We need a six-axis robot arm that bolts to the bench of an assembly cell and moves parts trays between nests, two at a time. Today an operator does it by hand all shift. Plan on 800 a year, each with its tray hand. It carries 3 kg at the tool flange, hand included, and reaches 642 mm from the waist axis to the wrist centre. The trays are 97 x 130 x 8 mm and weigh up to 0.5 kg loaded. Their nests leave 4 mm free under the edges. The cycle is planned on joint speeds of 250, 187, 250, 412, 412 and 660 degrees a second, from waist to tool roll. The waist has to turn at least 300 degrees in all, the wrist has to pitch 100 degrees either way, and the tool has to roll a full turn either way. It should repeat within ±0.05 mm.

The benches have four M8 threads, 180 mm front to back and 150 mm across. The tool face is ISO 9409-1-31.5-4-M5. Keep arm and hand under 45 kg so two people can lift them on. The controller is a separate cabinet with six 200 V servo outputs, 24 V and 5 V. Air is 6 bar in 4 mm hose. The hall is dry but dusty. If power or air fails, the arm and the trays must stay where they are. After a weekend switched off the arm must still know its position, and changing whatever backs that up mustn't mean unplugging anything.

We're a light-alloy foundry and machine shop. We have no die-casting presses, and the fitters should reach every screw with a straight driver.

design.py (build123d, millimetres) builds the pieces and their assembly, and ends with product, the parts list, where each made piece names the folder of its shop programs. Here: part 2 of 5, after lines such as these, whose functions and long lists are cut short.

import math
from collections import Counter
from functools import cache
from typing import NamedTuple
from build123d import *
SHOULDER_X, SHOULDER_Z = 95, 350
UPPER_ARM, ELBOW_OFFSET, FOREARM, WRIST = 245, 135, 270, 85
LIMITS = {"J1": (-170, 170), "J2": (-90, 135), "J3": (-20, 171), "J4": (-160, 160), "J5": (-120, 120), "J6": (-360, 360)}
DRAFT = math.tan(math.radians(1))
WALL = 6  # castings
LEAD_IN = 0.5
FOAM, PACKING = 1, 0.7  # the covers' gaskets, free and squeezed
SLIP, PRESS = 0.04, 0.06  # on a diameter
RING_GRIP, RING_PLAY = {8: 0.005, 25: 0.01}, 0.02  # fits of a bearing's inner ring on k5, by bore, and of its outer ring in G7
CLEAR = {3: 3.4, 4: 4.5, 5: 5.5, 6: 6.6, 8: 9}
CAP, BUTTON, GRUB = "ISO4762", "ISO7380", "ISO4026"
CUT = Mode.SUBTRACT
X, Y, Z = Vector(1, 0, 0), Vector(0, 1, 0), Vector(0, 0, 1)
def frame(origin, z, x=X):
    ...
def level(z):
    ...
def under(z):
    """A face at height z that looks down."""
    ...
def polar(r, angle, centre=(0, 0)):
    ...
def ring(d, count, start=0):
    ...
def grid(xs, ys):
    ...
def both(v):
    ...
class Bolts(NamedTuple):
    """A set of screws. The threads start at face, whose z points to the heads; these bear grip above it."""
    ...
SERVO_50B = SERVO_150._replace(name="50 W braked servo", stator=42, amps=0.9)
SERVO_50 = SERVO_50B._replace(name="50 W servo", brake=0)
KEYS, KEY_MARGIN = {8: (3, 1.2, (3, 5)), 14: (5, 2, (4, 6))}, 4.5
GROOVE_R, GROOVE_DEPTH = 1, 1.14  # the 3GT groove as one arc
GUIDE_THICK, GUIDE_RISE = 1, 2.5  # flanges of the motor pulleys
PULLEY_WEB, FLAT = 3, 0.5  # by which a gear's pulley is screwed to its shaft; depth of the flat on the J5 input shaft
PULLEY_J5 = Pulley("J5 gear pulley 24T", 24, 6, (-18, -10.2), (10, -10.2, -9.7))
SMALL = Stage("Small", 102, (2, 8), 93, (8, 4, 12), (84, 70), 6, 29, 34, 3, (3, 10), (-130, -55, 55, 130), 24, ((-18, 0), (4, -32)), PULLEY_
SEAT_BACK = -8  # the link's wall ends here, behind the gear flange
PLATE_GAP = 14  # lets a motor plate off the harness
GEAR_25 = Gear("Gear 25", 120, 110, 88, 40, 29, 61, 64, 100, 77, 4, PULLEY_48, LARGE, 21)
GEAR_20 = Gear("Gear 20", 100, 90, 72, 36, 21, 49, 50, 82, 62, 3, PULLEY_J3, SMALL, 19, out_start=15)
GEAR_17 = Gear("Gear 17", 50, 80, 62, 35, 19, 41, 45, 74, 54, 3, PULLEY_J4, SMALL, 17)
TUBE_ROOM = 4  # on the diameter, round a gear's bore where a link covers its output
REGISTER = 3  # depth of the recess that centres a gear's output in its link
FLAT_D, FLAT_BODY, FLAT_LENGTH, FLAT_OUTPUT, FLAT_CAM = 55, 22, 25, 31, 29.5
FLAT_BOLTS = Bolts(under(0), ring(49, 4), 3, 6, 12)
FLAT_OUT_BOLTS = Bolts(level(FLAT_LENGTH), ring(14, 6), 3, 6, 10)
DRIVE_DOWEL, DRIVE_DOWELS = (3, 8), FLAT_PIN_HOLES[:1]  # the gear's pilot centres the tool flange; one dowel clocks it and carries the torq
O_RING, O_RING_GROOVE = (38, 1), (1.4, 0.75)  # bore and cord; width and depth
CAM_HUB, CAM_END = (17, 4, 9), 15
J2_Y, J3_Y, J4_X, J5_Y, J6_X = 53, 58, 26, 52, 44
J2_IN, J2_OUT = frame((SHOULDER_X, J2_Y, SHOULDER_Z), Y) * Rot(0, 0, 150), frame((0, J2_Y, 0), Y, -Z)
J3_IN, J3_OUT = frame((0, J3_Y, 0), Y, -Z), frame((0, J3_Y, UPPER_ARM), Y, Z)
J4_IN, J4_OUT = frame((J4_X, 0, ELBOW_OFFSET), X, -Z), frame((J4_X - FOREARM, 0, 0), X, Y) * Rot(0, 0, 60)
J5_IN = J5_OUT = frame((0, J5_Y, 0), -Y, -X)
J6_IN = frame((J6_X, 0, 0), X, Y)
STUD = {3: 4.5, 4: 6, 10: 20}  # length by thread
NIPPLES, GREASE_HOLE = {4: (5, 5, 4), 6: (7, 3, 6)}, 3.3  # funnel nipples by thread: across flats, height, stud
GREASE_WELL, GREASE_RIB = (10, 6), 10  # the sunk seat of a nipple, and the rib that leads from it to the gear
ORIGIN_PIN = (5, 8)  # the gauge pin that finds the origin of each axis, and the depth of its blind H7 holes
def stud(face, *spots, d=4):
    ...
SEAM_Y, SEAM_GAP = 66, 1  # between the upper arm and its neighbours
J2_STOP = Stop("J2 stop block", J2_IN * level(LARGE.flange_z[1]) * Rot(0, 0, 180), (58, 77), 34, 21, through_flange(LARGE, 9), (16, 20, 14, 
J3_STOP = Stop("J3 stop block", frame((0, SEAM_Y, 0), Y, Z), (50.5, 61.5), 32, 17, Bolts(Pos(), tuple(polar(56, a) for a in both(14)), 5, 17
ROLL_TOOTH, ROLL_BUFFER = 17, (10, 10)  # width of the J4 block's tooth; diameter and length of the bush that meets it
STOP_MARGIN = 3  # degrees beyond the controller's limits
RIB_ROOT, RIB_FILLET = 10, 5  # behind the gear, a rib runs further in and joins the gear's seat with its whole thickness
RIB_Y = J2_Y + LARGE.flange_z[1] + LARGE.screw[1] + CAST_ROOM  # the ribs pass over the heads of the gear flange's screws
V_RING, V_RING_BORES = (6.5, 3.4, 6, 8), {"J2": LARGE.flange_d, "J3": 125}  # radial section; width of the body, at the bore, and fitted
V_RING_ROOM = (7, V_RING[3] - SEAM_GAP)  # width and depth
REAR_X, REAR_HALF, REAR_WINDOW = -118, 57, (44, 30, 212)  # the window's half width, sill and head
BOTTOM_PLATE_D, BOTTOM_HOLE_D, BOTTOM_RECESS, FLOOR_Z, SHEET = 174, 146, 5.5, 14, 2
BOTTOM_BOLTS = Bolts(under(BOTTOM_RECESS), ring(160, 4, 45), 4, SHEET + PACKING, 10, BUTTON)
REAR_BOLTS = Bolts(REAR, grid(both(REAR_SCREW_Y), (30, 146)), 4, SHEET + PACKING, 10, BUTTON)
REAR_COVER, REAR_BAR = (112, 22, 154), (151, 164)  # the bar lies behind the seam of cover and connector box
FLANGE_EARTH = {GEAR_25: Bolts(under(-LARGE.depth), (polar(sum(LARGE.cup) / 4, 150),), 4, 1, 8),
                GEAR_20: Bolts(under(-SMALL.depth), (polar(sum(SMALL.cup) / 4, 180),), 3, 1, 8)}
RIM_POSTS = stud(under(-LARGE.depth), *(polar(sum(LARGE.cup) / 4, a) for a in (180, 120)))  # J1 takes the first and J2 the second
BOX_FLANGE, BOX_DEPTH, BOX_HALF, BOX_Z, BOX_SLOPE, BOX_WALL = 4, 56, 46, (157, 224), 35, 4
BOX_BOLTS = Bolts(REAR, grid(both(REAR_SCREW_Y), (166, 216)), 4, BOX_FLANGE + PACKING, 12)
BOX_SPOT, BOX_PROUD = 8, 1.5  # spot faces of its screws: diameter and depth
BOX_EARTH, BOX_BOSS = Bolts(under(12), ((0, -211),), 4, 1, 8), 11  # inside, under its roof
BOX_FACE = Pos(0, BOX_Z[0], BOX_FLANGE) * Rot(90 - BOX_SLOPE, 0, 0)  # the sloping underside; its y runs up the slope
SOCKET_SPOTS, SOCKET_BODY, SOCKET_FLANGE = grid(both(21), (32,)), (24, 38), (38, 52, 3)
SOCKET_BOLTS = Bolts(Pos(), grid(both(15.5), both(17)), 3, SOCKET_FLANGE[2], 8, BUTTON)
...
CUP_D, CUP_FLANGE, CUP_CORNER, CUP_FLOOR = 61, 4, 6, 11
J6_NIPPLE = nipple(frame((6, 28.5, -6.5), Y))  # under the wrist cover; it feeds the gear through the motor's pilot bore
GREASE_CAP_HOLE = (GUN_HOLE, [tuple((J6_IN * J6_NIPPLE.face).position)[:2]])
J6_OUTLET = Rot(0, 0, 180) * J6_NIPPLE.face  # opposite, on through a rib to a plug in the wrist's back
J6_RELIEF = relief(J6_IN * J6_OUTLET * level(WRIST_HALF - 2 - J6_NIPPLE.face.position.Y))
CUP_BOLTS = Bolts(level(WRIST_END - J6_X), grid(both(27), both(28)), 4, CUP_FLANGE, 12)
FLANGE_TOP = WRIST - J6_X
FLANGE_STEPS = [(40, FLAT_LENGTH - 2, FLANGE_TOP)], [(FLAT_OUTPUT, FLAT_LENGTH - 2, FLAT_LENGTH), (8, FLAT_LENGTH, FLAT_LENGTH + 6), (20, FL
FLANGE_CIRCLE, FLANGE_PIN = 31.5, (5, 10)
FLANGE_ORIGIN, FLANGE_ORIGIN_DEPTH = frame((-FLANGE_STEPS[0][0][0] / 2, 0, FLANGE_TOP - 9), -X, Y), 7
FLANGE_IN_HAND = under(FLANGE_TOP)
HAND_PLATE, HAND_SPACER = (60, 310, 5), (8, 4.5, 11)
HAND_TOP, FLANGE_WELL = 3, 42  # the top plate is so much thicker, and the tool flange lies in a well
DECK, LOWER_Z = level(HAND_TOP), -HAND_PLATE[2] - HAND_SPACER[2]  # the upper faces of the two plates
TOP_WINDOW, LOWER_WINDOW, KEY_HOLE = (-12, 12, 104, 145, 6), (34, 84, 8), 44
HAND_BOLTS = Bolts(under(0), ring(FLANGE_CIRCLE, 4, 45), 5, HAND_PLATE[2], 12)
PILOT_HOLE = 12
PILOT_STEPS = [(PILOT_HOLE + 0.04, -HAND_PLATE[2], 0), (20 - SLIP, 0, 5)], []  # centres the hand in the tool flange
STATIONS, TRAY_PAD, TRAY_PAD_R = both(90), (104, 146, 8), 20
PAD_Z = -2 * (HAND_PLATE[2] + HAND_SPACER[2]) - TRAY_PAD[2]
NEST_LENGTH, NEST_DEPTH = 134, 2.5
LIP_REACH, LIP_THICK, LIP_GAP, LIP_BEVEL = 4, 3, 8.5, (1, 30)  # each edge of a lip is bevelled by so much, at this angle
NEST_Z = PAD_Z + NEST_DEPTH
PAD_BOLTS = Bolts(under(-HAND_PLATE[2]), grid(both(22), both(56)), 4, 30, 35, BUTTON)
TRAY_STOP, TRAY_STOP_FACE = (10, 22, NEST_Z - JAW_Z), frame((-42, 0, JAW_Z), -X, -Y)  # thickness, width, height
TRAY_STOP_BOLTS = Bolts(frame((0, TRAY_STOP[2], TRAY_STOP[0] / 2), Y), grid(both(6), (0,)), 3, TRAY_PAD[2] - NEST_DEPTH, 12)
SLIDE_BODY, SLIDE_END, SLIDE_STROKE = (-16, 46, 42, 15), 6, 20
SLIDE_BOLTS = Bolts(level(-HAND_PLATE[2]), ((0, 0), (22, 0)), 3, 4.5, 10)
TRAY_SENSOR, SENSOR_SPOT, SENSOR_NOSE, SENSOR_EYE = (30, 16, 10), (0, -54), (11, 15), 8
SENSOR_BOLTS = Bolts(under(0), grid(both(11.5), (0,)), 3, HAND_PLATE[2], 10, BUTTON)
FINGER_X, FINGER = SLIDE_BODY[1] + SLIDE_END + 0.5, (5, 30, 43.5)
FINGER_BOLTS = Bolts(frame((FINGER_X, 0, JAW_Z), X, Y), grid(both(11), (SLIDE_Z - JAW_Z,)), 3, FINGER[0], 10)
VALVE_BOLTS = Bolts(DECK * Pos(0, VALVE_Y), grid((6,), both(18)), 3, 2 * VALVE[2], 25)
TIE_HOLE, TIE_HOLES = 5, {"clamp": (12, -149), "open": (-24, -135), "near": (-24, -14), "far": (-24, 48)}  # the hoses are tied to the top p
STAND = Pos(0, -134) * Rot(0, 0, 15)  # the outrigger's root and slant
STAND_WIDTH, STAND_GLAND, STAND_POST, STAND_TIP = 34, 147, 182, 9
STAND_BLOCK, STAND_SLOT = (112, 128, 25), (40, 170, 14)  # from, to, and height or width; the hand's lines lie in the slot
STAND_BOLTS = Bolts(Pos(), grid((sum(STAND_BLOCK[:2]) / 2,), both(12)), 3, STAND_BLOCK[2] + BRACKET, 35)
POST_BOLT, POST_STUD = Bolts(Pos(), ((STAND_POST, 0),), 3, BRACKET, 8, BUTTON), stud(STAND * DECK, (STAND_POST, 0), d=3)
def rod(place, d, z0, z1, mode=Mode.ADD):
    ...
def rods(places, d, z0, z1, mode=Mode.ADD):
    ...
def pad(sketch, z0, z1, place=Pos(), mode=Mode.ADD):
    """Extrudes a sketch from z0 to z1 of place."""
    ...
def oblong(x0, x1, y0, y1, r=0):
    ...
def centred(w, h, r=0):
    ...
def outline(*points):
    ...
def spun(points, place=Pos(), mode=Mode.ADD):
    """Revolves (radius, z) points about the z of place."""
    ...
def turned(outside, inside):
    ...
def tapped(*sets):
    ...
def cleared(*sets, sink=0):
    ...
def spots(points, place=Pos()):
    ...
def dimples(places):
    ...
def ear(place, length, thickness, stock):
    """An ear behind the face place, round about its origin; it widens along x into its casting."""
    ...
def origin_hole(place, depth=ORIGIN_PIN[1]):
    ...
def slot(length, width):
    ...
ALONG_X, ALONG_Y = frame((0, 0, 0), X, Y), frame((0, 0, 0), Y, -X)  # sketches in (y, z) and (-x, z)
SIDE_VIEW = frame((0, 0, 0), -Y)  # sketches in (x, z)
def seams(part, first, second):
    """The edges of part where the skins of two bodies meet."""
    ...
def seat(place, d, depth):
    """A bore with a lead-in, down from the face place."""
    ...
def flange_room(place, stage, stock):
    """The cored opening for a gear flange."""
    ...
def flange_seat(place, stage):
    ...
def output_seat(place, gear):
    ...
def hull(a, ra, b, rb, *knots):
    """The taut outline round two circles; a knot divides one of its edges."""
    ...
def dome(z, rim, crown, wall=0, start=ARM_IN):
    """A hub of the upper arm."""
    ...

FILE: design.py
@cache
def upper_arm_skin(stock=0):
    top = ARM_OUT - SHEET
    hubs = [dome(z, rim, crown) for z, rim, crown, _, _ in HUBS]
    with BuildPart() as beam:
        pad(outline((-BEAM_HALF - 1, BEAM_IN), (BEAM_HALF + 1, BEAM_IN), (BEAM_HALF - 1, top), (1 - BEAM_HALF, top)), 0, UPPER_ARM)
        fillet(beam.edges().filter_by(Axis.Z).group_by(Axis.Y)[0], 4)
    with BuildPart() as skin:
        add([beam.part, *hubs])
        fillet([e for hub in hubs for e in seams(skin.part, beam.part, hub) if e.center().Y < top - 1], 10)
        with BuildSketch(Plane.XZ.offset(-ARM_LUG_TOP)) as lug:
            Polygon(*ARM_LUG, align=None)
            fillet(lug.vertices(), 3)
        extrude(amount=ARM_LUG_TOP - ARM_IN + stock, taper=-1.5)
        ear(J2_ORIGIN_BOSS, 12, BEAM_IN - ARM_IN + 1, stock)
        pad(oblong(*both(BEAM_HALF - 1), ARM_COVER[2], UPPER_ARM), 0, SHEET, ARM_BOLTS.face)
        if stock:
            pad(oblong(-ARM_COVER[0] / 2, ARM_COVER[0] / 2, *ARM_COVER[1:]), 0, stock / 2, ARM_BOLTS.face)
            for z, rim, *_ in HUBS:
                spun([(0, ARM_IN - stock), (rim + 0.1, ARM_IN - stock), (rim, ARM_IN), (0, ARM_IN)], frame((0, 0, z), Y))
    return skin.part


def stop_ribs():
    """The ribs in the two hubs, each square to the buffer that meets it: its outline, and its place in the plane y = 0."""
    def rib(stop, gear, link, side):
        end = link * stop.foot * level(-stop.foot.position.Y) * stop.end(side)
        return oblong(gear.d / 2 + 1, stop.radii[1] + 10, *sorted((side * stop.buffer[1], side * (stop.buffer[1] + stop.rib))), 2), end
    j2, j3 = ([(limit + side * STOP_MARGIN, side) for limit, side in zip(LIMITS[axis], both(1))] for axis in ("J2", "J3"))
    return ([rib(J2_STOP, GEAR_25, Rot(0, -angle, 0) * Pos(-SHOULDER_X, 0, -SHOULDER_Z), -side) for angle, side in j2],
            [rib(J3_STOP, GEAR_20, Pos(0, 0, UPPER_ARM) * Rot(0, angle - 90, 0), side) for angle, side in j3])


def ribbed_seat(radius, ribs, axis):
    """The outline of a gear's seat in its hub, with the roots of the stop ribs."""
    with BuildSketch() as sketch:
        Circle(radius)
        add([axis.inverse() * place * Pos(-RIB_ROOT, 0) * shape.face() for shape, place in ribs])
        fillet([v for v in sketch.vertices() if abs(math.hypot(v.X, v.Y) - radius) < 0.01 and abs(v.Y) > 1], RIB_FILLET)
    return sketch.sketch


@cache
def upper_arm_room(stock=0):
    width, z0, z1 = CHANNEL
    with BuildPart() as room:
        for (z, rim, crown, gear, y), web, ribs, side in zip(HUBS, HUB_WEBS, stop_ribs(), both(1)):
            axis, face = frame((0, 0, z), Y), y + gear.length - REGISTER
            add(dome(z, rim, crown, WALL, ARM_IN - 15))
            rod(axis, 2 * rim, *web, CUT)
            pad(ribbed_seat(gear.d / 2 + 4, ribs, axis), face, web[1], axis, CUT)
            for shape, place in ribs:
                pad(shape, RIB_Y, web[1], place, CUT)
            rod(axis, gear.out_circle - 16, face - 2, ARM_OUT - WALL)
            pad(oblong(-GREASE_RIB / 2, GREASE_RIB / 2, *sorted(z + side * r for r in (gear.port - GREASE_RIB / 2, gear.d / 2)), 4), face + REGISTER - stock, ARM_OUT, ALONG_Y, CUT)
            rod(CROWN * Pos(0, z + side * gear.port), GREASE_WELL[0] + 6, -GREASE_WELL[1] - 3, 0, CUT)
        pad(oblong(-width / 2, width / 2, z0, z1, 8), CHANNEL_FLOOR, ARM_OUT + 12, ALONG_Y)
        pad(oblong(-CABLE_SLOT / 2, CABLE_SLOT / 2, CHANNEL_FLOOR + 4, ARM_OUT - WALL - 2, 4), 0, UPPER_ARM)
        rods(CLIP_BOLTS.places() + ARM_EARTH.places(), 10, -20, stock, CUT)
    return room.part


def make_upper_arm():
    with BuildPart() as part:
        add(upper_arm_skin())
        add(upper_arm_room(), mode=CUT)
        pad(oblong(-60, 60, ARM_COVER[1] - 0.5, ARM_COVER[2] + 0.5), 0, 5, ARM_BOLTS.face, CUT)
        output_seat(J2_OUT, GEAR_25)
        output_seat(J3_OUT, GEAR_20)
        cleared(HUB_BOLTS.at(J2_OUT), sink=8)
        for bolts in (*HUB_NIPPLES, HUB_PLUGS):
            rods(bolts.places(), GREASE_WELL[0], 0, GREASE_WELL[1], CUT)
        rods([bolts.places()[0] for bolts in HUB_NIPPLES], GREASE_HOLE, BEAM_IN - ARM_OUT, 0, CUT)
        rods(HUB_PLUGS.places(), HUB_PLUGS.d, -HUB_PLUGS.length, 0, CUT)
        origin_hole(J2_ORIGIN_BOSS)
        origin_hole(J3_ORIGIN, ARM_LUG_TOP - ARM_IN)
        for place in USER_SEATS:
            pad(slot(*USER_SEAT), 0, 10, place, CUT)
            tapped(USER_BOLTS.at(place))
        dimples([*spots(HUB_DIMPLES, CROWN), HUB_MARK])
        tapped(GEAR_20.race_bolts().at(J3_OUT), ARM_BOLTS, CLIP_BOLTS, ARM_EARTH, *HUB_NIPPLES)
    return part.part


def elbow_profile(rear, front, top, wall=0):
    """The box seen from the side; its back slopes down into the barrel."""
    with BuildSketch() as sketch:
        Polygon((front, 0), (front, top), (rear, top), (rear, ELBOW_KNEE), polar(BARREL_D / 2 - wall - 3, 200), align=None)
        fillet(sketch.vertices().sort_by_distance((rear, ELBOW_KNEE))[0], 20)
        if not wall:
            Circle(BARREL_D / 2 - 0.3)
            fillet(sketch.vertices().sort_by_distance((front, ELBOW_KNEE))[0], 12)
    return sketch.sketch


J3_AXIS, J4_AXIS = frame((0, 0, 0), Y), frame((0, 0, ELBOW_OFFSET), X, Y)


@cache
def elbow_skin(stock=0):
    rear, front = ELBOW_BOX
    r, y0, y1 = ELBOW_COLLAR
    with BuildPart() as box:
        sections = [Plane.YZ.offset(x) * oblong(abs(x) * DRAFT - ELBOW_HALF, ELBOW_HALF - abs(x) * DRAFT, -50, ELBOW_TOP - abs(x) * DRAFT, 5).face() for x in (rear - 10, 0, front + 10)]
        loft(sections, ruled=True)
        pad(elbow_profile(rear, front, ELBOW_TOP + 5), -100, 100, SIDE_VIEW, Mode.INTERSECT)
    with BuildPart() as skin:
        spun([(0, BARREL_END - stock), (BARREL_D / 2, BARREL_END - stock), (BARREL_D / 2, y0), (r, y1), (r, SEAM_Y + stock), (0, SEAM_Y + stock)], J3_AXIS)
        fillet([e for e in skin.edges().filter_by(GeomType.CIRCLE) if y0 - 1 < e.arc_center.Y < y1 + 1], 20)
        add(box.part)
        spun([(0, front - 5), (NOSE_D / 2, front - 5), (NOSE_D / 2 - 0.6, NOSE_END + stock), (0, NOSE_END + stock)], J4_AXIS)
        ear(J3_EAR, 28, EAR_THICK, stock)
        ear(J4_ORIGIN_BOSS, 12, NOSE_END - front + 1, stock)
        if stock:
            pad(centred(*BACK_COVER, 5), 0, stock, BACK_BOLTS.face)
    return skin.part


@cache
def elbow_room(stock=0):
    rear, front = ELBOW_BOX
    with BuildPart() as room:
        pad(elbow_profile(rear + 7, front - WALL, ELBOW_TOP - WALL - 1, WALL + 1), -59, -ELBOW_SIDE - 5, SIDE_VIEW)
        rod(J3_AXIS, 2 * ELBOW_COLLAR[0] + 4, J3_Y + SEAT_BACK, 70, CUT)
        rod(J4_AXIS, NOSE_D, J4_X + SEAT_BACK, 70, CUT)
        rod(J3_AXIS, BARREL_D - 2 * WALL, BARREL_END - 15, J3_Y + SEAT_BACK)
        for bolts in (ROUND_BOLTS, SIDE_BOLTS, BACK_BOLTS):
            rods(bolts.places(), 13, -15, 20, CUT)
        pad(centred(*SIDE_WINDOW, 10), -10, 15, SIDE_BOLTS.face)
        pad(centred(*BACK_WINDOW, 10), -10, 15, BACK_BOLTS.face)
        flange_room(J3_IN, SMALL, stock)
        flange_room(J4_IN, SMALL, stock)
    return room.part


def make_elbow_block():
    with BuildPart() as part:
        add(elbow_skin())
        add(elbow_room(), mode=CUT)
        pad(oblong(-120, 60, ELBOW_SIDE_SILL, 200), -ELBOW_SIDE, 70, SIDE_VIEW, CUT)
        flange_seat(J3_IN, SMALL)
        flange_seat(J4_IN, SMALL)
        r, (width, depth) = V_RING_BORES["J3"] / 2, V_RING_ROOM
        spun(grid((r, r + width), (SEAM_Y - depth, SEAM_Y)), J3_AXIS, CUT)
        origin_hole(J3_EAR, EAR_THICK)
        origin_hole(J4_ORIGIN_BOSS)
        tapped(ROUND_BOLTS, SIDE_BOLTS, BACK_BOLTS, J3_STOP.screws.at(J3_STOP.foot))
    return part.part


def lozenge(x0, h0, x1, h1, nose, r0, r1, inset=0):
    """The tapering outline of the forearm and its covers."""
    x0, h0, x1, h1, nose = x0 + inset, h0 - inset, x1 - inset / 2, h1 - inset, nose - inset
    with BuildSketch() as sketch:
        with BuildLine():
            Polyline((x1, h1), (x0, h0), (x0, -h0), (x1, -h1))
            ThreePointArc((x1, -h1), (nose, 0), (x1, h1))
        make_face()
        fillet(sketch.vertices().group_by(Axis.X)[-1], r1 - inset)
        fillet(sketch.vertices().group_by(Axis.X)[0], r0 - inset)
    return sketch.sketch.face()


@cache
def forearm_skin(stock=0):
    x0, x1, width = PAD
    with BuildPart() as skin:
        pad(lozenge(*FOREARM_OUTLINE), -FOREARM_SIDE - stock, FOREARM_SIDE + stock, SIDE_VIEW)
        rod(ALONG_X, 2 * FOREARM_SIDE - 1, ROOT_X - stock, ROOT_X + ROOT_WALL)
        ear(J4_EAR, 14, EAR_THICK, stock)
        extrude(Plane.XY.offset(PAD_TOP - 12) * oblong(x0, x1, -width / 2, width / 2, 6), 12 + stock, taper=2)
    return skin.part


@cache
def forearm_room(stock=0):
    front, half = FOREARM_ROOM
    x0, x1, height, depth = CHEEK_POCKET
    with BuildPart() as room:
        pad(oblong(ROOT_X + ROOT_WALL, front, -half, half, 10), WALL + 1 - MOTOR_SEAT, FOREARM_SIDE + 15, SIDE_VIEW)
        pad(outline((ROOT_X + ROOT_WALL, -half - 8), (front - 8, -half - 3), (front - 8, half + 3), (ROOT_X + ROOT_WALL, half + 8)), WALL + 1 - MOTOR_SEAT, 40, SIDE_VIEW)
        pad(j5_plate_recess(stock), stock, 25, J5_MOTOR)
        pad(oblong(MOTOR_WINDOW[0], front, -MOTOR_WINDOW[1], MOTOR_WINDOW[1], 4), -FOREARM_SIDE - 15, 0, SIDE_VIEW)
        pad(oblong(PAD_WINDOW[0], PAD_WINDOW[1], -PAD_WINDOW[2] / 2, PAD_WINDOW[2] / 2, 6), 0, PAD_TOP + 15)
        rod(ROOT_STOP, 14, -ROOT_WALL - 4, 0, CUT)
        rod(ALONG_X, GEAR_17.bore + TUBE_ROOM, ROOT_X - 15, ROOT_X + 20)
        pad(oblong(THROAT, 100, -CHEEK_IN, CHEEK_IN, 4), -70, 70)
        rod(SIDE_VIEW, FLAT_D - 2 * stock, -FOREARM_SIDE - 15, FOREARM_SIDE + 15)
        for bolts in CHEEK_BOLTS:
            pad(oblong(x0, x1, -height / 2, height / 2, 8), -depth, 15, bolts.face)
    return room.part


def j5_plate_recess(stock=0):
    x0, x1, width, _ = J5_PLATE
    return oblong(x0 - 3 + stock, x1 + 3 - stock, *both(width / 2 + 2 - stock), 6.5)


def make_forearm():
    with BuildPart() as part:
        add(forearm_skin())
        add(forearm_room(), mode=CUT)
        output_seat(J4_OUT, GEAR_17)
        for bolts in CHEEK_BOLTS:
            seat(bolts.face, FLAT_D, 2)
        rod(SIDE_VIEW * Pos(-WRIST_STOP_R, 0), DOWEL[0], 0, FOREARM_SIDE, CUT)
        rod(ROOT_STOP, DOWEL[0], -DOWEL[1] / 2, 0, CUT)
        rod(J4_NIPPLE.face, GREASE_WELL[0], 0, GREASE_WELL[1], CUT)
        rod(J4_NIPPLE.face, GREASE_HOLE, -J4_WAY, 0, CUT)
        rod(J4_PORT, GREASE_HOLE, 0, J4_CROSS_HOLE, CUT)
        origin_hole(J4_EAR, EAR_THICK)
        origin_hole(CHEEK_BOLTS[0].face * Pos(*J5_ORIGIN), FOREARM_SIDE - CHEEK_IN)
        tapped(GEAR_17.race_bolts().at(J4_OUT), J5_PLATE_BOLTS.at(J5_MOTOR), *COVER_BOLTS, *CHEEK_BOLTS, CHEEK_POST, CHEEK_EARTH, SERVICE_BOLTS, J4_NIPPLE)
    return part.part


def wrist_profile(wall, end, front):
    with BuildSketch() as sketch:
        Circle(WRIST_R - wall)
        add(oblong(0, 100, -100, 100))
        add(oblong(-100, end, wall - WRIST_HALF, front), mode=Mode.INTERSECT)
        fillet([v for v in sketch.vertices() if v.X < 0], 32 - wall)
    return sketch.sketch


@cache
def wrist_skin(stock=0):
    with BuildPart() as skin:
        extrude(Plane.XZ * wrist_profile(-0.3, WRIST_END + 10, WRIST_HALF + 2.5), WRIST_SIDE, both=True, taper=1)
        fillet([e for e in skin.edges() if abs(e.center().Y) > WRIST_SIDE - 0.01], 5)
        if stock:
            rod(PIVOT, PIVOT_PAD, -1, stock)
        split(bisect_by=Plane.YZ.offset(WRIST_END + stock), keep=Keep.BOTTOM)
    return skin.part


@cache
def wrist_room(stock=0):
    x0, x1, width = WRIST_WINDOW
    with BuildPart() as room:
        pad(wrist_profile(WRIST_WALL, J6_X - 4, WRIST_HALF - WRIST_WALL - 1), WRIST_WALL - WRIST_SIDE, WRIST_SIDE - WRIST_WALL - 1, SIDE_VIEW)
        rod(ALONG_Y, FLAT_D + 11, WRIST_WEB - 1, WRIST_SIDE, CUT)
        pad(oblong(*both(GREASE_RIB / 2), *both(CUP_FLOOR / 2), 2), -20, 0, J6_RELIEF.face, CUT)
        rod(PIVOT * Pos(*J5_ORIGIN), 2 * EAR_R, -ORIGIN_PIN[1] - 5, 0, CUT)
        rod(ALONG_X, CUP_D - 2 * stock - 4 * (not stock), J6_X - CUP_FLOOR - 2, WRIST_END + 15)
        pad(oblong(*WRIST_LEDGE[:4], 3), WRIST_LEDGE[4], WRIST_HALF, mode=CUT)
        pad(oblong(0, x1, -width / 2, width / 2, 6), 0, WRIST_HALF)
        pad(oblong(x0, x1, -width / 2, width / 2, 6), -1, 22, WRIST_EARTH.face)
        rods(WRIST_EARTH.places(), 8, -1, stock, CUT)
    return room.part


def wrist_slot():
    """The stop dowel meets its ends 3 degrees beyond the limits of J5."""
    with BuildSketch() as sketch:
        SlotArc(Edge.make_circle(WRIST_STOP_R, start_angle=178 + LIMITS["J5"][0], end_angle=182 + LIMITS["J5"][1]), WRIST_SLOT[0])
    return sketch.sketch

def make_wrist_housing():
    with BuildPart() as part:
        add(wrist_skin())
        add(wrist_room(), mode=CUT)
        split(bisect_by=Plane.XY.offset(WRIST_HALF), keep=Keep.BOTTOM)
        seat(J6_IN * level(WRIST_END - J6_X), CUP_D, WRIST_END - J6_X + CUP_FLOOR + 1)
        rod(ALONG_Y, FLAT_D + 3, J5_Y - FLAT_BODY - 1, WRIST_SIDE, CUT)
        seat(ALONG_Y * level(J5_Y - FLAT_BODY - 1), FLAT_OUTPUT, FLAT_LENGTH - FLAT_BODY - 1)
        rod(ALONG_Y, WEB_SPOT, 0, WRIST_WEB, CUT)
        seat(PIVOT, PIVOT_SEAT, 10)
        pad(wrist_slot(), -WRIST_SLOT[1], 0, PIVOT, CUT)
        cleared(J5_OUT_BOLTS.at(J5_OUT))
        origin_hole(PIVOT * Pos(*J5_ORIGIN))
        origin_hole(J6_ORIGIN)
        rod(J6_RELIEF.face, GREASE_WELL[0], 0, GREASE_WELL[1], CUT)
        rod(J6_RELIEF.face, GREASE_HOLE, -CUP_D / 3, 0, CUT)
        tapped(J6_RELIEF, WRIST_BOLTS, WRIST_USER_BOLTS, WRIST_EARTH, PIVOT_BOLTS.at(PIVOT), CUP_BOLTS.at(J6_IN))
    return part.part


def connector_box_room():
    low, high = BOX_Z
    with BuildPart() as room:
        extrude(Plane.XY.offset(-BOX_WALL) * oblong(BOX_WALL - BOX_HALF, BOX_HALF - BOX_WALL, low + WALL + 1, high - BOX_WALL - 1, 4), BOX_DEPTH, taper=1.5)
        split(bisect_by=Plane(BOX_FACE).offset(-WALL), keep=Keep.BOTTOM)
        pad(oblong(*both(BOX_BOSS / 2), -2 * BOX_BOSS, BOX_BOSS / 2, 5), -BOX_DEPTH, BOX_PROUD, BOX_EARTH.places()[0], CUT)
    return room.part


def connector_box_skin(stock=0):
    """The casting lies on the pedestal's rear face with z pointing away from it."""
    low, high = BOX_Z
    with BuildPart() as box:
        extrude(oblong(-BOX_HALF, BOX_HALF, low - 3, high - 1, 5), BOX_DEPTH, taper=1.5)
        split(bisect_by=Plane(BOX_FACE).offset(stock), keep=Keep.BOTTOM)
        extrude(Plane.XY.offset(-stock) * oblong(-REAR_COVER[0] / 2, REAR_COVER[0] / 2, low - 4, high, 4), BOX_FLANGE + BOX_PROUD + stock, taper=1.5)
        split(bisect_by=Plane(BOX_FACE).offset(stock), keep=Keep.BOTTOM)
    return box.part


def socket_window():
    return centred(SOCKET_BODY[0] + 1, SOCKET_BODY[1] + 1, 4.5)


def make_connector_box():
    with BuildPart() as part:
        add(connector_box_skin())
        add(connector_box_room(), mode=CUT)
        rods(spots(BOX_BOLTS.spots), CLEAR[4], 0, BOX_FLANGE, CUT)
        rods(spots(BOX_BOLTS.spots), BOX_SPOT, BOX_FLANGE, BOX_FLANGE + BOX_PROUD, CUT)
        rods(BOX_EARTH.places(), BOX_BOSS + 1, 0, BOX_PROUD, CUT)
        tapped(BOX_EARTH)
        for place in spots(SOCKET_SPOTS, BOX_FACE):
            pad(socket_window(), -WALL - 1, 1, place, CUT)
            rods(SOCKET_BOLTS.at(place).places(), SOCKET_BOLTS.d, -WALL, 0, CUT)
    return part.part


# ---- Covers
def forearm_cover_body(wall=0, start=COVER_SEAT):
    """The bevelled cover, or with wall the hollow in it."""
    inset = 0.45 * wall
    sections = [level(z) * lozenge(*shape, inset=i) for z, shape, i in ((start, COVER_RIM, wall), (COVER_SEAT + 3 - inset, COVER_RIM, wall + 0.3), (COVER_DEPTH - wall, COVER_FACE, inset))]
    return Solid.make_loft([s.outer_wire() for s in sections], ruled=True)


@cache
def forearm_cover_skin():
    x0, h0 = FOREARM_OUTLINE[:2]
    with BuildPart() as skin:
        add(forearm_cover_body(start=0))
        fillet(skin.edges().group_by(Axis.Z)[-1], 4)
        with BuildSketch() as tab:
            Polygon((x0 + 0.5, 0.8 - h0), (x0 + 46, 3.6 - h0), (x0 + 46, h0 - 3.6), (x0 + 0.5, h0 - 0.8), align=None)
            fillet(tab.vertices().group_by(Axis.X)[0], 7)
        extrude(amount=COVER_SEAT - 0.01)
        for place in spots(COVER_SPOTS[1:4]):
            spun([(0, COVER_SEAT), (3.3, COVER_SEAT), (3.7, COVER_DEPTH + 1), (0, COVER_DEPTH + 1)], place, CUT)
    return skin.part


@cache
def forearm_cover_room():
    with BuildPart() as room:
        add(forearm_cover_body(COVER_WALL, -1))
        for place in spots(COVER_SPOTS[1:4]):
            spun([(0, -2), (5.6, -2), (6, COVER_DEPTH), (0, COVER_DEPTH)], place, CUT)
    return room.part


def make_forearm_cover():
    with BuildPart() as part:
        add(forearm_cover_skin())
        add(forearm_cover_room(), mode=CUT)
        rods(spots(COVER_SPOTS), CLEAR[3], 0, COVER_SEAT + 1, CUT)
    return part.part


def plate(shape, thickness, *holes):
    """A flat piece; holes are (diameter, spots) or a sketch."""
    with BuildPart() as part:
        pad(shape, 0, thickness)
        for hole in holes:
            if isinstance(hole, tuple):
                rods(spots(hole[1]), hole[0], 0, thickness, CUT)
            else:
                pad(hole, 0, thickness, mode=CUT)
    return part.part


def disc(d):
    return Face(Wire.make_circle(d / 2))


def slots(bolts):
    """Let a motor plate slide to tension its belt."""
    with BuildSketch() as sketch:
        with Locations(*bolts.spots):
            SlotCenterToCenter(2, CLEAR[bolts.d])
    return sketch.sketch


def shoulder_outline(inset=0):
    _, r, heel, heel_r = SHOULDER_ROWS[0]
    with BuildSketch() as sketch:
        add(Face(hull((SHOULDER_X, SHOULDER_Z), r - inset, (heel[0] - 3, heel[1] + 0.5), heel_r + 1 - inset)))
        split(bisect_by=Plane.YZ.offset(FACET[0][0] - inset), keep=Keep.BOTTOM)
    return sketch.sketch


def gasket_shapes():
    """Outline, openings and screws of each gasket."""
    half, sill, head = REAR_WINDOW
    return {
        "Bottom": (disc(BOTTOM_PLATE_D), [disc(BOTTOM_HOLE_D)], [BOTTOM_BOLTS]),
        "Rear": (oblong(*both(REAR_COVER[0] / 2), REAR_COVER[1], BOX_Z[1], 4), [oblong(-half, half, *span, 4) for span in ((sill, REAR_BAR[0]), (REAR_BAR[1], head))], [REAR_BOLTS, LID_BOLTS, BOX_BOLTS]),
        "Battery": (lid_outline(), [Pos(0, BOARD_Z) * centred(*CELL_WINDOW, 2)], [LID_BOLTS]),
        "Shoulder": (shoulder_outline(), [shoulder_outline(WALL)], [SHOULDER_BOLTS]),
        "Upper arm": (oblong(*both(ARM_COVER[0] / 2), *ARM_COVER[1:], 2), [oblong(*both(CHANNEL[0] / 2), *CHANNEL[1:], 8)], [ARM_BOLTS]),
        "Elbow round": (disc(BARREL_D - 1), [disc(BARREL_D - 2 * WALL)], [ROUND_BOLTS]),
        "Elbow side": (centred(*SIDE_COVER, 5), [centred(*SIDE_WINDOW, 10)], [SIDE_BOLTS]),
        "Elbow rear": (centred(*BACK_COVER, 5), [centred(*BACK_WINDOW, 10)], [BACK_BOLTS]),
        "Forearm": (lozenge(*FOREARM_OUTLINE, inset=0.5), [lozenge(*COVER_RIM, inset=4)], COVER_BOLTS[:1]),
        "Service": (oblong(*SERVICE_BASE[:2], *both(SERVICE_BASE[2] / 2), 4), [oblong(*PAD_WINDOW[:2], *both(PAD_WINDOW[2] / 2), 6)], [SERVICE_BOLTS]),
        "Wrist": (oblong(*WRIST_COVER[:2], *both(WRIST_COVER[2] / 2), 4), [oblong(*WRIST_WINDOW[:2], *both(WRIST_WINDOW[2] / 2), 6)], [WRIST_BOLTS]),
    }


def make_gasket(name):
    shape, openings, screws = gasket_shapes()[name]
    d, holes = screws[0].d, [spot for bolts in screws for spot in bolts.spots]
    with BuildSketch() as sketch:
        add(shape)
        add(openings, mode=CUT)
        with Locations(*holes):
            Circle(d + 1.2)
        add(shape, mode=Mode.INTERSECT)
    return plate(sketch.sketch, FOAM, (CLEAR[d], holes))


def make_bottom_plate():
    return plate(disc(BOTTOM_PLATE_D), SHEET, (CLEAR[4], BOTTOM_BOLTS.spots))


def make_rear_cover():
    w, z0, z1 = REAR_COVER
    return plate(oblong(-w / 2, w / 2, z0, z1, 4), SHEET, (CLEAR[4], REAR_BOLTS.spots + LID_BOLTS.spots), (UNION_THREAD + 0.4, AIR_SPOTS),
                 (CLEAR[3], [(x, y + BOARD_Z) for x, y in BOARD_HOLES]), Pos(0, BOARD_Z) * centred(*CELL_WINDOW, 2))


def lid_outline():
    with BuildSketch() as sketch:
        with Locations((0, BOARD_Z)):
            Rectangle(CELL_WINDOW[0] + 2 * LID_LAP, CELL_WINDOW[1] + 2 * LID_LAP)
            Rectangle(REAR_COVER[0], LID_EAR)
        fillet(sketch.vertices(), 4)
    return sketch.sketch


def make_battery_lid():
    """Comes off alone, so the cells are changed with every lead left in."""
    return plate(lid_outline(), SHEET, (CLEAR[4], LID_BOLTS.spots))


def make_shoulder_cover():
    return plate(shoulder_outline(), COVER_THICK, (CLEAR[4], SHOULDER_BOLTS.spots))


def make_upper_arm_cover():
    w, z0, z1 = ARM_COVER
    return plate(oblong(-w / 2, w / 2, z0, z1, 2), SHEET, (CLEAR[4], ARM_BOLTS.spots))


def make_elbow_round_cover():
    return plate(disc(BARREL_D - 1), COVER_THICK, (CLEAR[4], ROUND_BOLTS.spots), (PLUG_D, [PLUG_SPOT]))


def make_elbow_side_cover():
    return plate(centred(*SIDE_COVER, 5), SHEET, (CLEAR[4], SIDE_BOLTS.spots))


def make_elbow_rear_cover():
    return plate(centred(*BACK_COVER, 5), SHEET, (CLEAR[4], BACK_BOLTS.spots))


def wrist_cover_blank():
    x0, x1, width = WRIST_COVER
    return plate(oblong(x0, x1, -width / 2, width / 2, 4), SHEET, (CLEAR[3], WRIST_BOLTS.spots), GREASE_CAP_HOLE)


def label_field():
    return oblong(*LABEL_FIELD[:2], *both(LABEL_FIELD[2] / 2), 3.5)


def make_wrist_cover():
    with BuildPart() as part:
        add(wrist_cover_blank())
        pad(label_field(), SHEET - LABEL_DEPTH, SHEET, mode=CUT)
        rods(spots(COVER_USER_BOLTS.spots), COVER_USER_BOLTS.d, 0, SHEET, CUT)
    return part.part


# ---- Drive parts that the maker makes
def make_turned(steps):
    with BuildPart() as part:
        turned(*steps)
    return part.part


def make_guard_tube(gear):
    d, z0, z1 = gear.tube_neck()
    with BuildPart() as part:
        turned(*gear.tube_steps())
        spun([(d / 2, z0), (d, z0), (d, z1), (d / 2, z1)], mode=CUT)
    return part.part


def belt_window(stage):
    return oblong(stage.cup[1] / 4, stage.cup[0] / 2 + 12, -stage.window / 2, stage.window / 2, 6.5)


def flange_threads(gear):
    """Tapped holes in the cup's rim."""
    return [gear.stage.plate_bolts(), *([FLANGE_EARTH[gear]] if gear in FLANGE_EARTH else []), *[RIM_POSTS] * (gear is GEAR_25)]


def make_gear_flange(gear):
    stage = gear.stage
    with BuildPart() as part:
        turned(*gear.flange_steps())
        pad(belt_window(stage), -stage.depth, -stage.floor, mode=CUT)
        cleared(stage.link_bolts(), gear.spline_bolts())
        tapped(*flange_threads(gear))
    return part.part


def motor_bolts(motor, thickness):
    return Bolts(under(0), ring(motor.circle, 4, 45), motor.screw, motor.ear, motor.ear + thickness)


def motor_plate_threads(gear, motor):
    x = gear.motor_place().position.X
    return [(motor.screw, [(x + u, v) for u, v in ring(motor.circle, 4, 45)]), (4, gear.stage.posts)]


def make_motor_plate(gear, motor):
    stage, x = gear.stage, gear.motor_place().position.X
    with BuildSketch() as sketch:
        Circle(sum(stage.cup) / 4 + 5.5)
        add(oblong(min(stage.plate_bolts().spots)[0] - 7, 100, -100, 100), mode=Mode.INTERSECT)
        add(oblong(stage.posts[0][0] - 8, x + motor.square / 2 + 1, -motor.square / 2 - 1, motor.square / 2 + 1, 7))
        add(oblong(*both(PLATE_GAP / 2), 0, 100), mode=CUT)
    return plate(sketch.sketch, stage.plate, slots(stage.plate_bolts()), (stage.cable_hole, [(0, 0)]), (motor.pilot + 0.3, [(x, 0)]), *motor_plate_threads(gear, motor))


J5_PLATE_THREADS = [(SERVO_50B.screw, ring(SERVO_50B.circle, 4, 45)), (4, [J5_POST])]


def make_j5_motor_plate():
    x0, x1, width, thickness = J5_PLATE
    return plate(oblong(x0, x1, -width / 2, width / 2, 6), thickness, slots(J5_PLATE_BOLTS), (SERVO_50B.pilot + 0.3, [(0, 0)]), *J5_PLATE_THREADS)


def toothed_disc(pulley):
    with BuildSketch() as sketch:
        Circle(pulley.outside / 2)
        with PolarLocations(pulley.outside / 2 - GROOVE_DEPTH + GROOVE_R, pulley.teeth):
            Circle(GROOVE_R, mode=CUT)
    return sketch.sketch


def make_gear_pulley(gear):
    low, high = gear.pulley.toothed
    with BuildPart() as part:
        pad(toothed_disc(gear.pulley), low, high)
        seat(level(high), gear.pulley.bore, high - low - PULLEY_WEB)
        rod(Pos(), *gear.pulley_bores()[0], CUT)
        cleared(gear.pulley_bolts())
    return part.part


def flatted_disc(d):
    with BuildSketch() as sketch:
        Circle(d / 2)
        add(oblong(-d, d, d / 2 - FLAT, d), mode=CUT)
    return sketch.sketch


def make_j5_gear_pulley():
    with BuildPart() as part:
        pad(toothed_disc(PULLEY_J5), *PULLEY_J5.toothed)
        rod(Pos(), *PULLEY_J5.hub)
        seat(under(PULLEY_J5.toothed[0]), J5_PULLEY_BORES[0][0], END_SEAT - PULLEY_J5.toothed[0])
        pad(flatted_disc(PULLEY_J5.bore), *J5_PULLEY_BORES[1][1:], mode=CUT)
        mouth, z0, z1 = J5_PULLEY_BORES[2]
        seat(level(z1), mouth, z1 - z0)
    return part.part


def make_j5_input_shaft():
    d, z0, z1 = INPUT_SHAFT_STEPS[0][0]
    with BuildPart() as part:
        turned(*INPUT_SHAFT_STEPS)
        pad(oblong(-d, d, d / 2 - FLAT, d), z0, z1, mode=CUT)
        pad(slot(INPUT_KEY_LENGTH, KEYS[8][0]), 0, KEYS[8][0], INPUT_KEY, CUT)
        tapped(END_BOLT)
    return part.part


def sector(stop):
    with BuildSketch() as sketch:
        Circle(stop.radii[1])
        Circle(stop.radii[0], mode=CUT)
        Polygon((0, 0), *(polar(2 * stop.radii[1], a) for a in both(stop.half)), align=None, mode=Mode.INTERSECT)
    return sketch.sketch


def make_stop_block(stop):
    with BuildPart() as part:
        pad(sector(stop), 0, stop.height)
        if stop.buffer:
            cleared(stop.screws, sink=stop.height)
            tapped(*stop.buffer_seats())
        else:
            for side in both(1):
                pad(oblong(0, 60, *sorted((side * ROLL_TOOTH / 2, side * 40))), stop.screws.grip, 40, stop.screws.face, CUT)
            cleared(stop.screws)
    return part.part


BLOCK_CHEEK_BOLTS = CHEEK_BOLTS[1]._replace(face=under(J5_Y - FOREARM_SIDE))
CAP_CHEEK_BOLTS = CHEEK_BOLTS[0]._replace(face=level(FOREARM_SIDE - WRIST_SIDE))


def make_j5_bearing_block():
    with BuildPart() as part:
        turned(*BLOCK_STEPS)
        cleared(BLOCK_BOLTS, BLOCK_CHEEK_BOLTS)
        rods(J5_NIPPLE.places() + J5_RELIEF.places(), J5_NIPPLE.d, -BLOCK_BOLTS.grip, 0, CUT)
    return part.part


def make_j5_bearing_cap():
    with BuildPart() as part:
        turned(*BEARING_CAP_STEPS)
        cleared(CAP_CHEEK_BOLTS)
    return part.part


def make_j5_pivot():
    with BuildPart() as part:
        turned(*PIVOT_STEPS)
        cleared(PIVOT_BOLTS)
    return part.part


def make_j5_cable_drum():
    with BuildPart() as part:
        turned(*DRUM_STEPS)
        pad(oblong(-DRUM_D, DRUM_D, 0, DRUM_D), DRUM_COLLAR, DRUM_TOP, mode=CUT)
        rod(DRUM_EYE, DRUM_EYE_D, -DRUM_D / 4, 0, CUT)
    return part.part


CUP_MOTOR, CUP_MOTOR_BOLTS = level(-CUP_FLOOR), motor_bolts(SERVO_50, 5)


def cup_flange():
    return centred(2 * WRIST_SIDE - 2, 2 * WRIST_SIDE, CUP_CORNER)


def make_j6_gear_cup():
    floor, end = -CUP_FLOOR, WRIST_END - J6_X
    with BuildPart() as part:
        rod(Pos(), CUP_D - SLIP, floor, end)
        chamfer(part.edges().sort_by(Axis.Z)[0], LEAD_IN)
        pad(cup_flange(), end, end + CUP_FLANGE)
        seat(level(end + CUP_FLANGE), FLAT_D, end + CUP_FLANGE)
        rod(Pos(), SERVO_50.pilot, floor, 0, CUT)
        rods(J6_NIPPLE.places(), 2 * J6_NIPPLE.d, 0, 5, CUT)
        rods([J6_NIPPLE.face, J6_OUTLET], GREASE_HOLE, -CUP_D / 3, 5, CUT)
        tapped(CUP_MOTOR_BOLTS.at(CUP_MOTOR), J6_NIPPLE)
        cleared(CUP_BOLTS)
        cleared(FLAT_BOLTS, sink=CUP_FLOOR)
    return part.part


def make_tool_flange():
    with BuildPart() as part:
        turned(*FLANGE_STEPS)
        cleared(FLAT_OUT_BOLTS)
        rods(spots(DRIVE_DOWELS, FLAT_OUT_BOLTS.face), DRIVE_DOWEL[0], 0, DRIVE_DOWEL[1] / 2, CUT)
        tapped(HAND_BOLTS.at(FLANGE_IN_HAND))
        rod(Pos(FLANGE_CIRCLE / 2, 0), FLANGE_PIN[0], FLANGE_TOP - FLANGE_PIN[1], FLANGE_TOP, CUT)
        origin_hole(FLANGE_ORIGIN, FLANGE_ORIGIN_DEPTH)
    return part.part


# ---- Conduit brackets and hand
def bent(points, width):
    """A strip of sheet along (x, z) points of its middle, with its bend radii."""
    with BuildSketch() as section:
        with BuildLine():
            FilletPolyline(*points, radius=BEND_R + BRACKET / 2)
        trace(line_width=BRACKET)
    pad(section.sketch, -width / 2, width / 2, SIDE_VIEW)


def round_end(place, r):
    """Rounds the end of a tab about the origin of place; the tab comes along x."""
    with BuildSketch() as corners:
        add(oblong(0, 2 * r, -2 * r, 2 * r))
        Circle(r, mode=CUT)
    pad(corners.sketch, -BRACKET, BRACKET, place, CUT)


SERVICE_GLAND = frame((SERVICE_TAB_X, 0, CONDUIT_Z - PAD_TOP), -X, Z)
SERVICE_BASE = (SERVICE_TAB_X + 8, PAD[1] - 2, PAD[2] - 2)


def make_service_plate():
    x0, x1, width = SERVICE_BASE
    with BuildPart() as part:
        bent([(x0 + 5, BRACKET / 2), (SERVICE_TAB_X, BRACKET / 2), (SERVICE_TAB_X, CONDUIT_Z - PAD_TOP + TAB_WIDTH / 2 + 1)], TAB_WIDTH)
        pad(oblong(x0, x1, -width / 2, width / 2, 4), 0, BRACKET)
        round_end(SERVICE_GLAND, TAB_WIDTH / 2)
        rod(SERVICE_GLAND, GLAND_THREAD + 0.5, -BRACKET, BRACKET, CUT)
        rods(spots(SERVICE_BOLTS.spots), CLEAR[3], 0, BRACKET, CUT)
        rods(spots([*SERVICE_AIR, SERVICE_SOCKET]), UNION_THREAD + 0.4, 0, BRACKET, CUT)
    return part.part


def stand_outline(start):
    """Shelf and outrigger taper from the gland to the post."""
    with BuildSketch() as sketch:
        add(oblong(start, STAND_GLAND, *both(STAND_WIDTH / 2)))
        add(Face(hull((STAND_GLAND, 0), STAND_WIDTH / 2, (STAND_POST, 0), STAND_TIP)))
        fillet(sketch.vertices().group_by(Axis.X)[0], 2)
    return sketch.sketch


def make_conduit_stand():
    return plate(stand_outline(STAND_BLOCK[0]), BRACKET, (GLAND_THREAD + 0.5, [(STAND_GLAND, 0)]), (CLEAR[3], STAND_BOLTS.spots + POST_BOLT.spots))


def stand_block_outline():
    return oblong(*STAND_BLOCK[:2], *both(STAND_WIDTH / 2), 2)


def make_stand_block():
    return plate(stand_block_outline(), STAND_BLOCK[2], (CLEAR[STAND_BOLTS.d], STAND_BOLTS.spots))


def at_stations(points):
    return [(x, y + station) for station in STATIONS for x, y in points]


TOP_PLATE_THREADS = [stud(DECK, *at_stations(PAD_BOLTS.spots)), VALVE_BOLTS, STAND_BOLTS.at(STAND * DECK), POST_STUD]
BOTH_SLIDES_BOLTS = SLIDE_BOLTS._replace(spots=at_stations(SLIDE_BOLTS.spots))


def top_plate_blank():
    w, length, thickness = HAND_PLATE
    start, end, width = STAND_SLOT
    with BuildSketch() as sketch:
        Rectangle(w, length)
        add(STAND * stand_outline(0))
        fillet([v for v in sketch.vertices() if v.X < w], 5)
        add(STAND * Pos((start + end) / 2, 0) * slot(end - start, width), mode=CUT)
        add(oblong(*TOP_WINDOW), mode=CUT)
    with BuildPart() as part:
        pad(sketch.sketch, -thickness, HAND_TOP)
    return part.part


def make_hand_top_plate():
    low = -HAND_PLATE[2]
    with BuildPart() as part:
        add(top_plate_blank())
        seat(DECK, FLANGE_WELL, HAND_TOP)
        rod(Pos(), PILOT_HOLE, low, 0, CUT)
        rod(Pos(FLANGE_CIRCLE / 2, 0), FLANGE_PIN[0], low, 0, CUT)
        rods(spots(TIE_HOLES.values()), TIE_HOLE, low, HAND_TOP, CUT)
        cleared(HAND_BOLTS)
        cleared(BOTH_SLIDES_BOLTS, sink=HAND_PLATE[2])
        for bolts in TOP_PLATE_THREADS:
            rods(bolts.places(), bolts.d, low - HAND_TOP, 0, CUT)
    return part.part


SENSOR_SCREW_HOLES = (CLEAR[SENSOR_BOLTS.d], at_stations([(SENSOR_SPOT[0] + x, SENSOR_SPOT[1] + y) for x, y in SENSOR_BOLTS.spots]))


def make_hand_lower_plate():
    w, length, thickness = HAND_PLATE
    windows = [Pos(0, y) * shape for y in STATIONS for shape in (centred(*LOWER_WINDOW), oblong(0, w, *both(SLIDE_BODY[2] / 2 + 1)))]
    return plate(centred(w, length, 5), thickness, (KEY_HOLE, [(0, 0)]), (CLEAR[4], at_stations(PAD_BOLTS.spots)),
                 (SENSOR_NOSE[0] + 1, at_stations([SENSOR_SPOT])), SENSOR_SCREW_HOLES, *windows)


SPACER_STEPS = [(HAND_SPACER[0], 0, HAND_SPACER[2])], [(HAND_SPACER[1], 0, HAND_SPACER[2])]


def make_hand_spacer():
    return make_turned(SPACER_STEPS)


def make_hand_pilot():
    return make_turned(PILOT_STEPS)


def make_tray_pad():
    with BuildPart() as part:
        pad(centred(*TRAY_PAD[:2], TRAY_PAD_R), PAD_Z, PAD_Z + TRAY_PAD[2])
        pad(centred(2 * TRAY_PAD[0], NEST_LENGTH), PAD_Z, NEST_Z, mode=CUT)
        cleared(PAD_BOLTS, sink=10)
        cleared(TRAY_STOP_BOLTS.at(TRAY_STOP_FACE))
        rod(Pos(*SENSOR_SPOT), SENSOR_EYE, PAD_Z, PAD_Z + TRAY_PAD[2], CUT)
    return part.part


def jaw_outline(size):
    return oblong(*both(size[1] / 2), 0, size[2])


def jaw(size):
    """A jaw with its lip: z points away from the tray and y up."""
    bevel, run = LIP_BEVEL[0], LIP_BEVEL[0] / math.tan(math.radians(LIP_BEVEL[1]))
    pad(jaw_outline(size), 0, size[0])
    pad(outline((0, 0), (0, run - LIP_REACH), (bevel, -LIP_REACH), (LIP_THICK - bevel, -LIP_REACH), (LIP_THICK, run - LIP_REACH), (LIP_THICK, 0)), *both(size[1] / 2), ALONG_X)


def make_tray_stop():
    with BuildPart() as part:
        jaw(TRAY_STOP)
        tapped(TRAY_STOP_BOLTS)
    return part.part


def make_finger():
    with BuildPart() as part:
        jaw(FINGER)
        rods(spots(FINGER_BOLTS.spots), CLEAR[3], 0, FINGER[0], CUT)
    return part.part


# ---- Bought units
def hexagon(across):
    return outline(*ring(across / math.cos(math.radians(30)), 6))

def make_screw(name):
    kind, size = name.split()
    d, length = (int(v) for v in size[1:].split("x"))
    r = d / 2
    head = {3: 2.75, 4: 3.5, 5: 4.25, 8: 6.5, 10: 8}[d]
    top = {CAP: [(r, 0), (head, 0), (head, 0.9 * d), (0.9 * head, d), (0, d)], GRUB: [(r, 0), (0, 0)],
           BUTTON: [(r, 0), (0.95 * d, 0), (0.95 * d, 0.08 * d), (0.86 * d, 0.22 * d), (0.4 * d, 0.55 * d), (0, 0.55 * d)]}[kind]
    tip = [(0.76 * r, -length), (r, 0.12 * d - length)] if kind == GRUB else [(r, -length)]  # headed screws end square
    with BuildPart() as part:
        spun([(0, -length), *tip, *top])
        pad(hexagon({CAP: 0.78, BUTTON: 0.62, GRUB: 0.5}[kind] * d), top[-1][1] - 0.42 * d, top[-1][1], mode=CUT)
    return part.part


def make_nut(d, across, height):
    return plate(hexagon(across), height, (d, [(0, 0)]))


def make_ring(bore, d, width):
    with BuildPart() as part:
        rod(Pos(), d, 0, width)
        rod(Pos(), bore, 0, width, CUT)
        chamfer(part.edges().filter_by(GeomType.CIRCLE), 0.2)
    return part.part


def make_bearing_ring(bore, d, width, outer):
    """The row of balls is drawn as a ridge on the inner ring, and the two sunk seals as part of the outer."""
    r, middle, ball = bore / 2 + (d - bore) / 7 + 0.03 * outer, width / 2, width / 6
    rim = (d if outer else bore) / 2
    with BuildPart() as part:
        spun([(rim, 0), (r, 0), (r, middle - ball), (r + ball, middle), (r, middle + ball), (r, width), (rim, width)])
        chamfer([e for e in part.edges().filter_by(GeomType.CIRCLE) if abs(e.radius - rim) < 0.01], 0.2)
        if outer:
            rods([under(0), level(width)], d - (d - bore) / 4, -0.3, 0, CUT)
    return part.part


def make_input_seal():
    """Its lip points to the grease, and is drawn 0.1 into the shaft."""
    bore, d, width = INPUT_SEAL
    r, rim = bore / 2, (d + RING_PLAY + PRESS) / 2
    with BuildPart() as part:
        spun([(rim, 0), (rim, width), (rim - 0.7, width), (rim - 0.7, 0.8), (r + 0.9, 0.8), (r + 0.4, 2.5), (r - 0.1, 2.2), (r + 0.4, 0)])
    return part.part


def make_v_ring(bore):
    """Drawn as it sits, stretched by 7 to 8% on its seat, with its lip 0.2 into the face that it runs on."""
    section, body, heel, width = V_RING
    r, rim = (bore - PRESS) / 2, bore / 2 + section
    with BuildPart() as part:
        spun([(r, 0), (rim, 0), (rim, body), (r + 2, body), (r + 2, heel - 1), (rim, width - 0.6), (rim - 0.3, width + 0.2), (r + 1, heel), (r, heel)])
    return part.part


def make_post(across, length):
    with BuildPart() as part:
        pad(hexagon(across), 0, length)
        rod(Pos(), 4, -STUD[4], 0)
    return part.part


def make_cable_clip():
    eye, half = frame(CLIP_EYE, Y), CLIP_WIDTH / 2
    with BuildPart() as part:
        pad(oblong(-half, CLIP_EYE[0], -half, half), 0, CLIP_BOLTS.grip)
        rod(eye, CLIP_BORE + CLIP_BOLTS.grip, -half, half)
        rod(eye, CLIP_BORE, -half, half, CUT)
        rod(Pos(), CLEAR[CLIP_BOLTS.d], 0, CLIP_BOLTS.grip, CUT)
    return part.part


def make_buffer(stop):
    d, length = stop.buffer[:2]
    return make_turned(([(4, -STUD[4], 0), (d, 0, length)], []))


def make_grease_nipple(d):
    across, height, length = NIPPLES[d]
    with BuildPart() as part:
        pad(hexagon(across), 0, 0.6 * height)
        turned([(d, -length, 0), (across - 0.2, 0, height)], [])
        spun([(0, height), (1.6, height), (0, height - 1.6)], mode=CUT)
    return part.part


def make_wave_washer():
    """Drawn 0.1 into the ring and the cap that it presses apart."""
    bore, d, strip, height = WAVE_WASHER
    with BuildPart() as part:
        with BuildSketch(Plane.XZ):
            with BuildLine():
                arcs = [ThreePointArc((-d / 2 - 0.1, z), (0, z + height + 0.2 - strip), (d / 2 + 0.1, z)) for z in (-0.1, strip - 0.1)]
                for end in (0, 1):
                    Line(arcs[0] @ end, arcs[1] @ end)
            make_face()
        extrude(amount=d, both=True)
        rod(Pos(), d, -1, 2 * height, Mode.INTERSECT)
        rod(Pos(), bore, -1, 2 * height, CUT)
    return part.part


def hub_screws(shaft, hub):
    """Where the tips of a keyed hub's set screws bear: on the shaft, and on the key a quarter turn on."""
    z = sum(hub[1:]) / 2
    return [frame((shaft / 2, 0, z), X, Y), frame((0, shaft / 2 + KEYS[shaft][1], z), Y)]


def keyed_bore(shaft, hub, z1):
    width, rise, (thread, _) = KEYS[shaft]
    seat(under(hub[1]), shaft, z1 - hub[1])
    pad(oblong(*both(width / 2 + 0.005), 0, shaft / 2 + rise + 0.2), hub[1], z1, mode=CUT)
    rods(hub_screws(shaft, hub), thread, -0.5, hub[0], CUT)


def make_motor_pulley(pulley):
    low, high = pulley.toothed
    with BuildPart() as part:
        pad(toothed_disc(pulley), low, high)
        rods([level(low - GUIDE_THICK), level(high)], round(pulley.outside + 2 * GUIDE_RISE), 0, GUIDE_THICK)
        rod(Pos(), *pulley.hub)
        keyed_bore(pulley.bore, pulley.hub, high + GUIDE_THICK)
    return part.part


def motor_section(motor):
    with BuildSketch() as sketch:
        add(centred(motor.square, motor.square, 3))
        with Locations(*ring(motor.circle + 4, 4, 45)):
            Circle(motor.screw + 3, mode=CUT)
    return sketch.sketch


def motor_socket(motor, z, w, h, depth):
    pad(centred(w, h), -depth, 1, frame((0, motor.square / 2, z), Y), CUT)


def make_stator(motor):
    with BuildPart() as part:
        pad(motor_section(motor), -motor.stator, -motor.ear)
        pad(centred(motor.square, motor.square, 3), -motor.ear, 0)
        rod(Pos(), motor.pilot, 0, 2.5)
        rod(Pos(), motor.shaft + 0.05, -motor.stator, 3, CUT)
        rod(Pos(), motor.square / 2 + 1, -motor.stator, -9.95, CUT)
        cleared(motor_bolts(motor, 0))
        motor_socket(motor, motor.sockets()[0], 10.4, 7.4, 6.2)
    return part.part


def make_rotor(motor):
    tail, (width, rise, _) = -motor.stator - motor.brake, KEYS[motor.shaft]
    with BuildPart() as part:
        rod(Pos(), motor.shaft - 0.01, tail - 9, motor.shaft_length)
        rod(Pos(), motor.square / 2, 0.05 - motor.stator, -10)
        if motor.brake:
            rod(Pos(), 0.7 * motor.square, -motor.stator - 10, -motor.stator - 7)
        rod(Pos(), 22, tail - 8, tail - 7)
        pad(oblong(*both(width / 2), 0, motor.shaft / 2 + rise), KEY_MARGIN, motor.shaft_length - KEY_MARGIN)
    return part.part


def make_brake(motor):
    with BuildPart() as part:
        pad(motor_section(motor), -motor.stator - motor.brake, -motor.stator)
        rod(Pos(), motor.shaft + 0.05, -motor.stator - motor.brake, -motor.stator, CUT)
        rod(Pos(), 0.7 * motor.square + 2, -motor.stator - 10.2, -motor.stator - 6.8, CUT)
    return part.part


def make_encoder(motor):
    tail = -motor.stator - motor.brake
    with BuildPart() as part:
        pad(motor_section(motor), tail - motor.encoder, tail)
        rod(Pos(), motor.shaft + 0.05, tail - 6, tail, CUT)
        rod(Pos(), 26, tail - 14, tail - 5, CUT)
        motor_socket(motor, motor.sockets()[1], 14.3, 5, 4.7)
    return part.part


def race_line(gear, gap):
    """The V raceway of a crossed roller bearing."""
    r, top = gear.spline_d / 2 - 4 + gap, gear.length - gear.brim - 0.5
    middle = top - 4
    return [(r, gear.race_z - 1), (r, middle - 3), (r + 3, middle), (r, middle + 3), (r, top)]


def make_circular_spline(gear):
    with BuildPart() as part:
        turned([(gear.pilot - SLIP, -3, 0), (gear.spline_d, 0, gear.race_z - 1)], [(gear.pulley.bore + 0.05, -3, 3), (gear.cam + 1.6, 3, gear.race_z - 1)])
        tapped(gear.spline_bolts())
    return part.part


def make_inner_race(gear):
    line = race_line(gear, 0)
    with BuildPart() as part:
        spun([*line, (gear.cam / 2 + 1.5, line[-1][1]), (gear.cam / 2 + 1.5, line[0][1])])
    return part.part


def make_outer_race(gear):
    line, top = race_line(gear, 0.03), gear.length - gear.brim
    r = line[0][0]
    with BuildPart() as part:
        spun([(r + 4, gear.race_z), (r + 4, gear.race_z + 3), (r, gear.race_z + 3), *line[1:-1], (r, top), (gear.d / 2 - SLIP / 2, top), (gear.d / 2 - SLIP / 2, gear.race_z)])
        cleared(gear.race_bolts())
        if gear is GEAR_25:
            tapped(HUB_BOLTS)
    return part.part


def make_lip_seal(gear):
    r, z = race_line(gear, 0.03)[0][0], gear.race_z
    with BuildPart() as part:
        spun([(r + 4, z), (r + 4, z + 3), (r + 3, z + 3), (r + 3, z + 1), (r + 1.5, z + 1), (r + 0.8, z + 2.6), (r, z + 2.2), (r + 0.8, z)])
    return part.part


def make_flexspline(gear):
    top = gear.length - gear.brim
    with BuildPart() as part:
        turned([(gear.d - SLIP, top, gear.length)], [(gear.bore - 1.5, top, gear.length)])
        r = gear.cam / 2
        spun([(r + 0.05, 4), (r + 0.7, 4), (r + 0.7, top), (r + 0.05, top)])
        rod(Pos(gear.port, 0), GREASE_HOLE, top, gear.length, CUT)
        cleared(gear.race_bolts())
        if gear is GEAR_25:
            cleared(HUB_BOLTS)
    return part.part


def make_wave_generator(gear):
    with BuildPart() as part:
        rod(Pos(), gear.pulley.bore - 0.02, gear.pulley.toothed[0] + PULLEY_WEB, gear.length - gear.brim - 0.05)
        rod(Pos(), gear.cam, 3.05, 14)
        rod(Pos(), gear.bore, -50, 50, CUT)
        tapped(gear.pulley_bolts())
    return part.part


def flat_race(gap):
    return [(r + gap, z) for r, z in ((19, 16), (19, 17), (21, 19), (19, 21), (19, FLAT_BODY))]


def make_flat_gear_ring():
    r = FLAT_D / 2 - SLIP / 2
    with BuildPart() as part:
        spun([(FLAT_CAM / 2 + 0.7, 0), (FLAT_CAM / 2 + 0.7, 15.9), (flat_race(0.03)[0][0], 15.9), *flat_race(0.03)[1:], (r, FLAT_BODY), (r, 0)])
        tapped(FLAT_BOLTS)
        spun(grid([(sum(O_RING) + w) / 2 for w in both(O_RING_GROOVE[0])], (0, O_RING_GROOVE[1])), mode=CUT)
    return part.part


def make_o_ring():
    with BuildPart() as part:
        with Locations(level(O_RING_GROOVE[1] / 2)):
            Torus(sum(O_RING) / 2, O_RING[1] / 2)
    return part.part


def make_flat_gear_output(bolts, dowels=()):
    r, out = FLAT_CAM / 2, FLAT_OUTPUT / 2 - SLIP / 2
    with BuildPart() as part:
        spun([(0, 17), (r + 0.05, 17), (r + 0.05, 8), (r + 0.6, 8), (r + 0.6, 16), *flat_race(0), (out, FLAT_BODY), (out, FLAT_LENGTH), (0, FLAT_LENGTH)])
        rods(bolts.places(), bolts.d, -6, 0, CUT)
        for place in spots(dowels, bolts.face):
            rod(place, DRIVE_DOWEL[0] + SLIP / 2, -5, 0, CUT)
    return part.part


def make_flat_gear_cam():
    with BuildPart() as part:
        turned([CAM_HUB, (FLAT_CAM, CAM_HUB[2], CAM_END)], [])
        keyed_bore(SERVO_50.shaft, CAM_HUB, CAM_END)
    return part.part
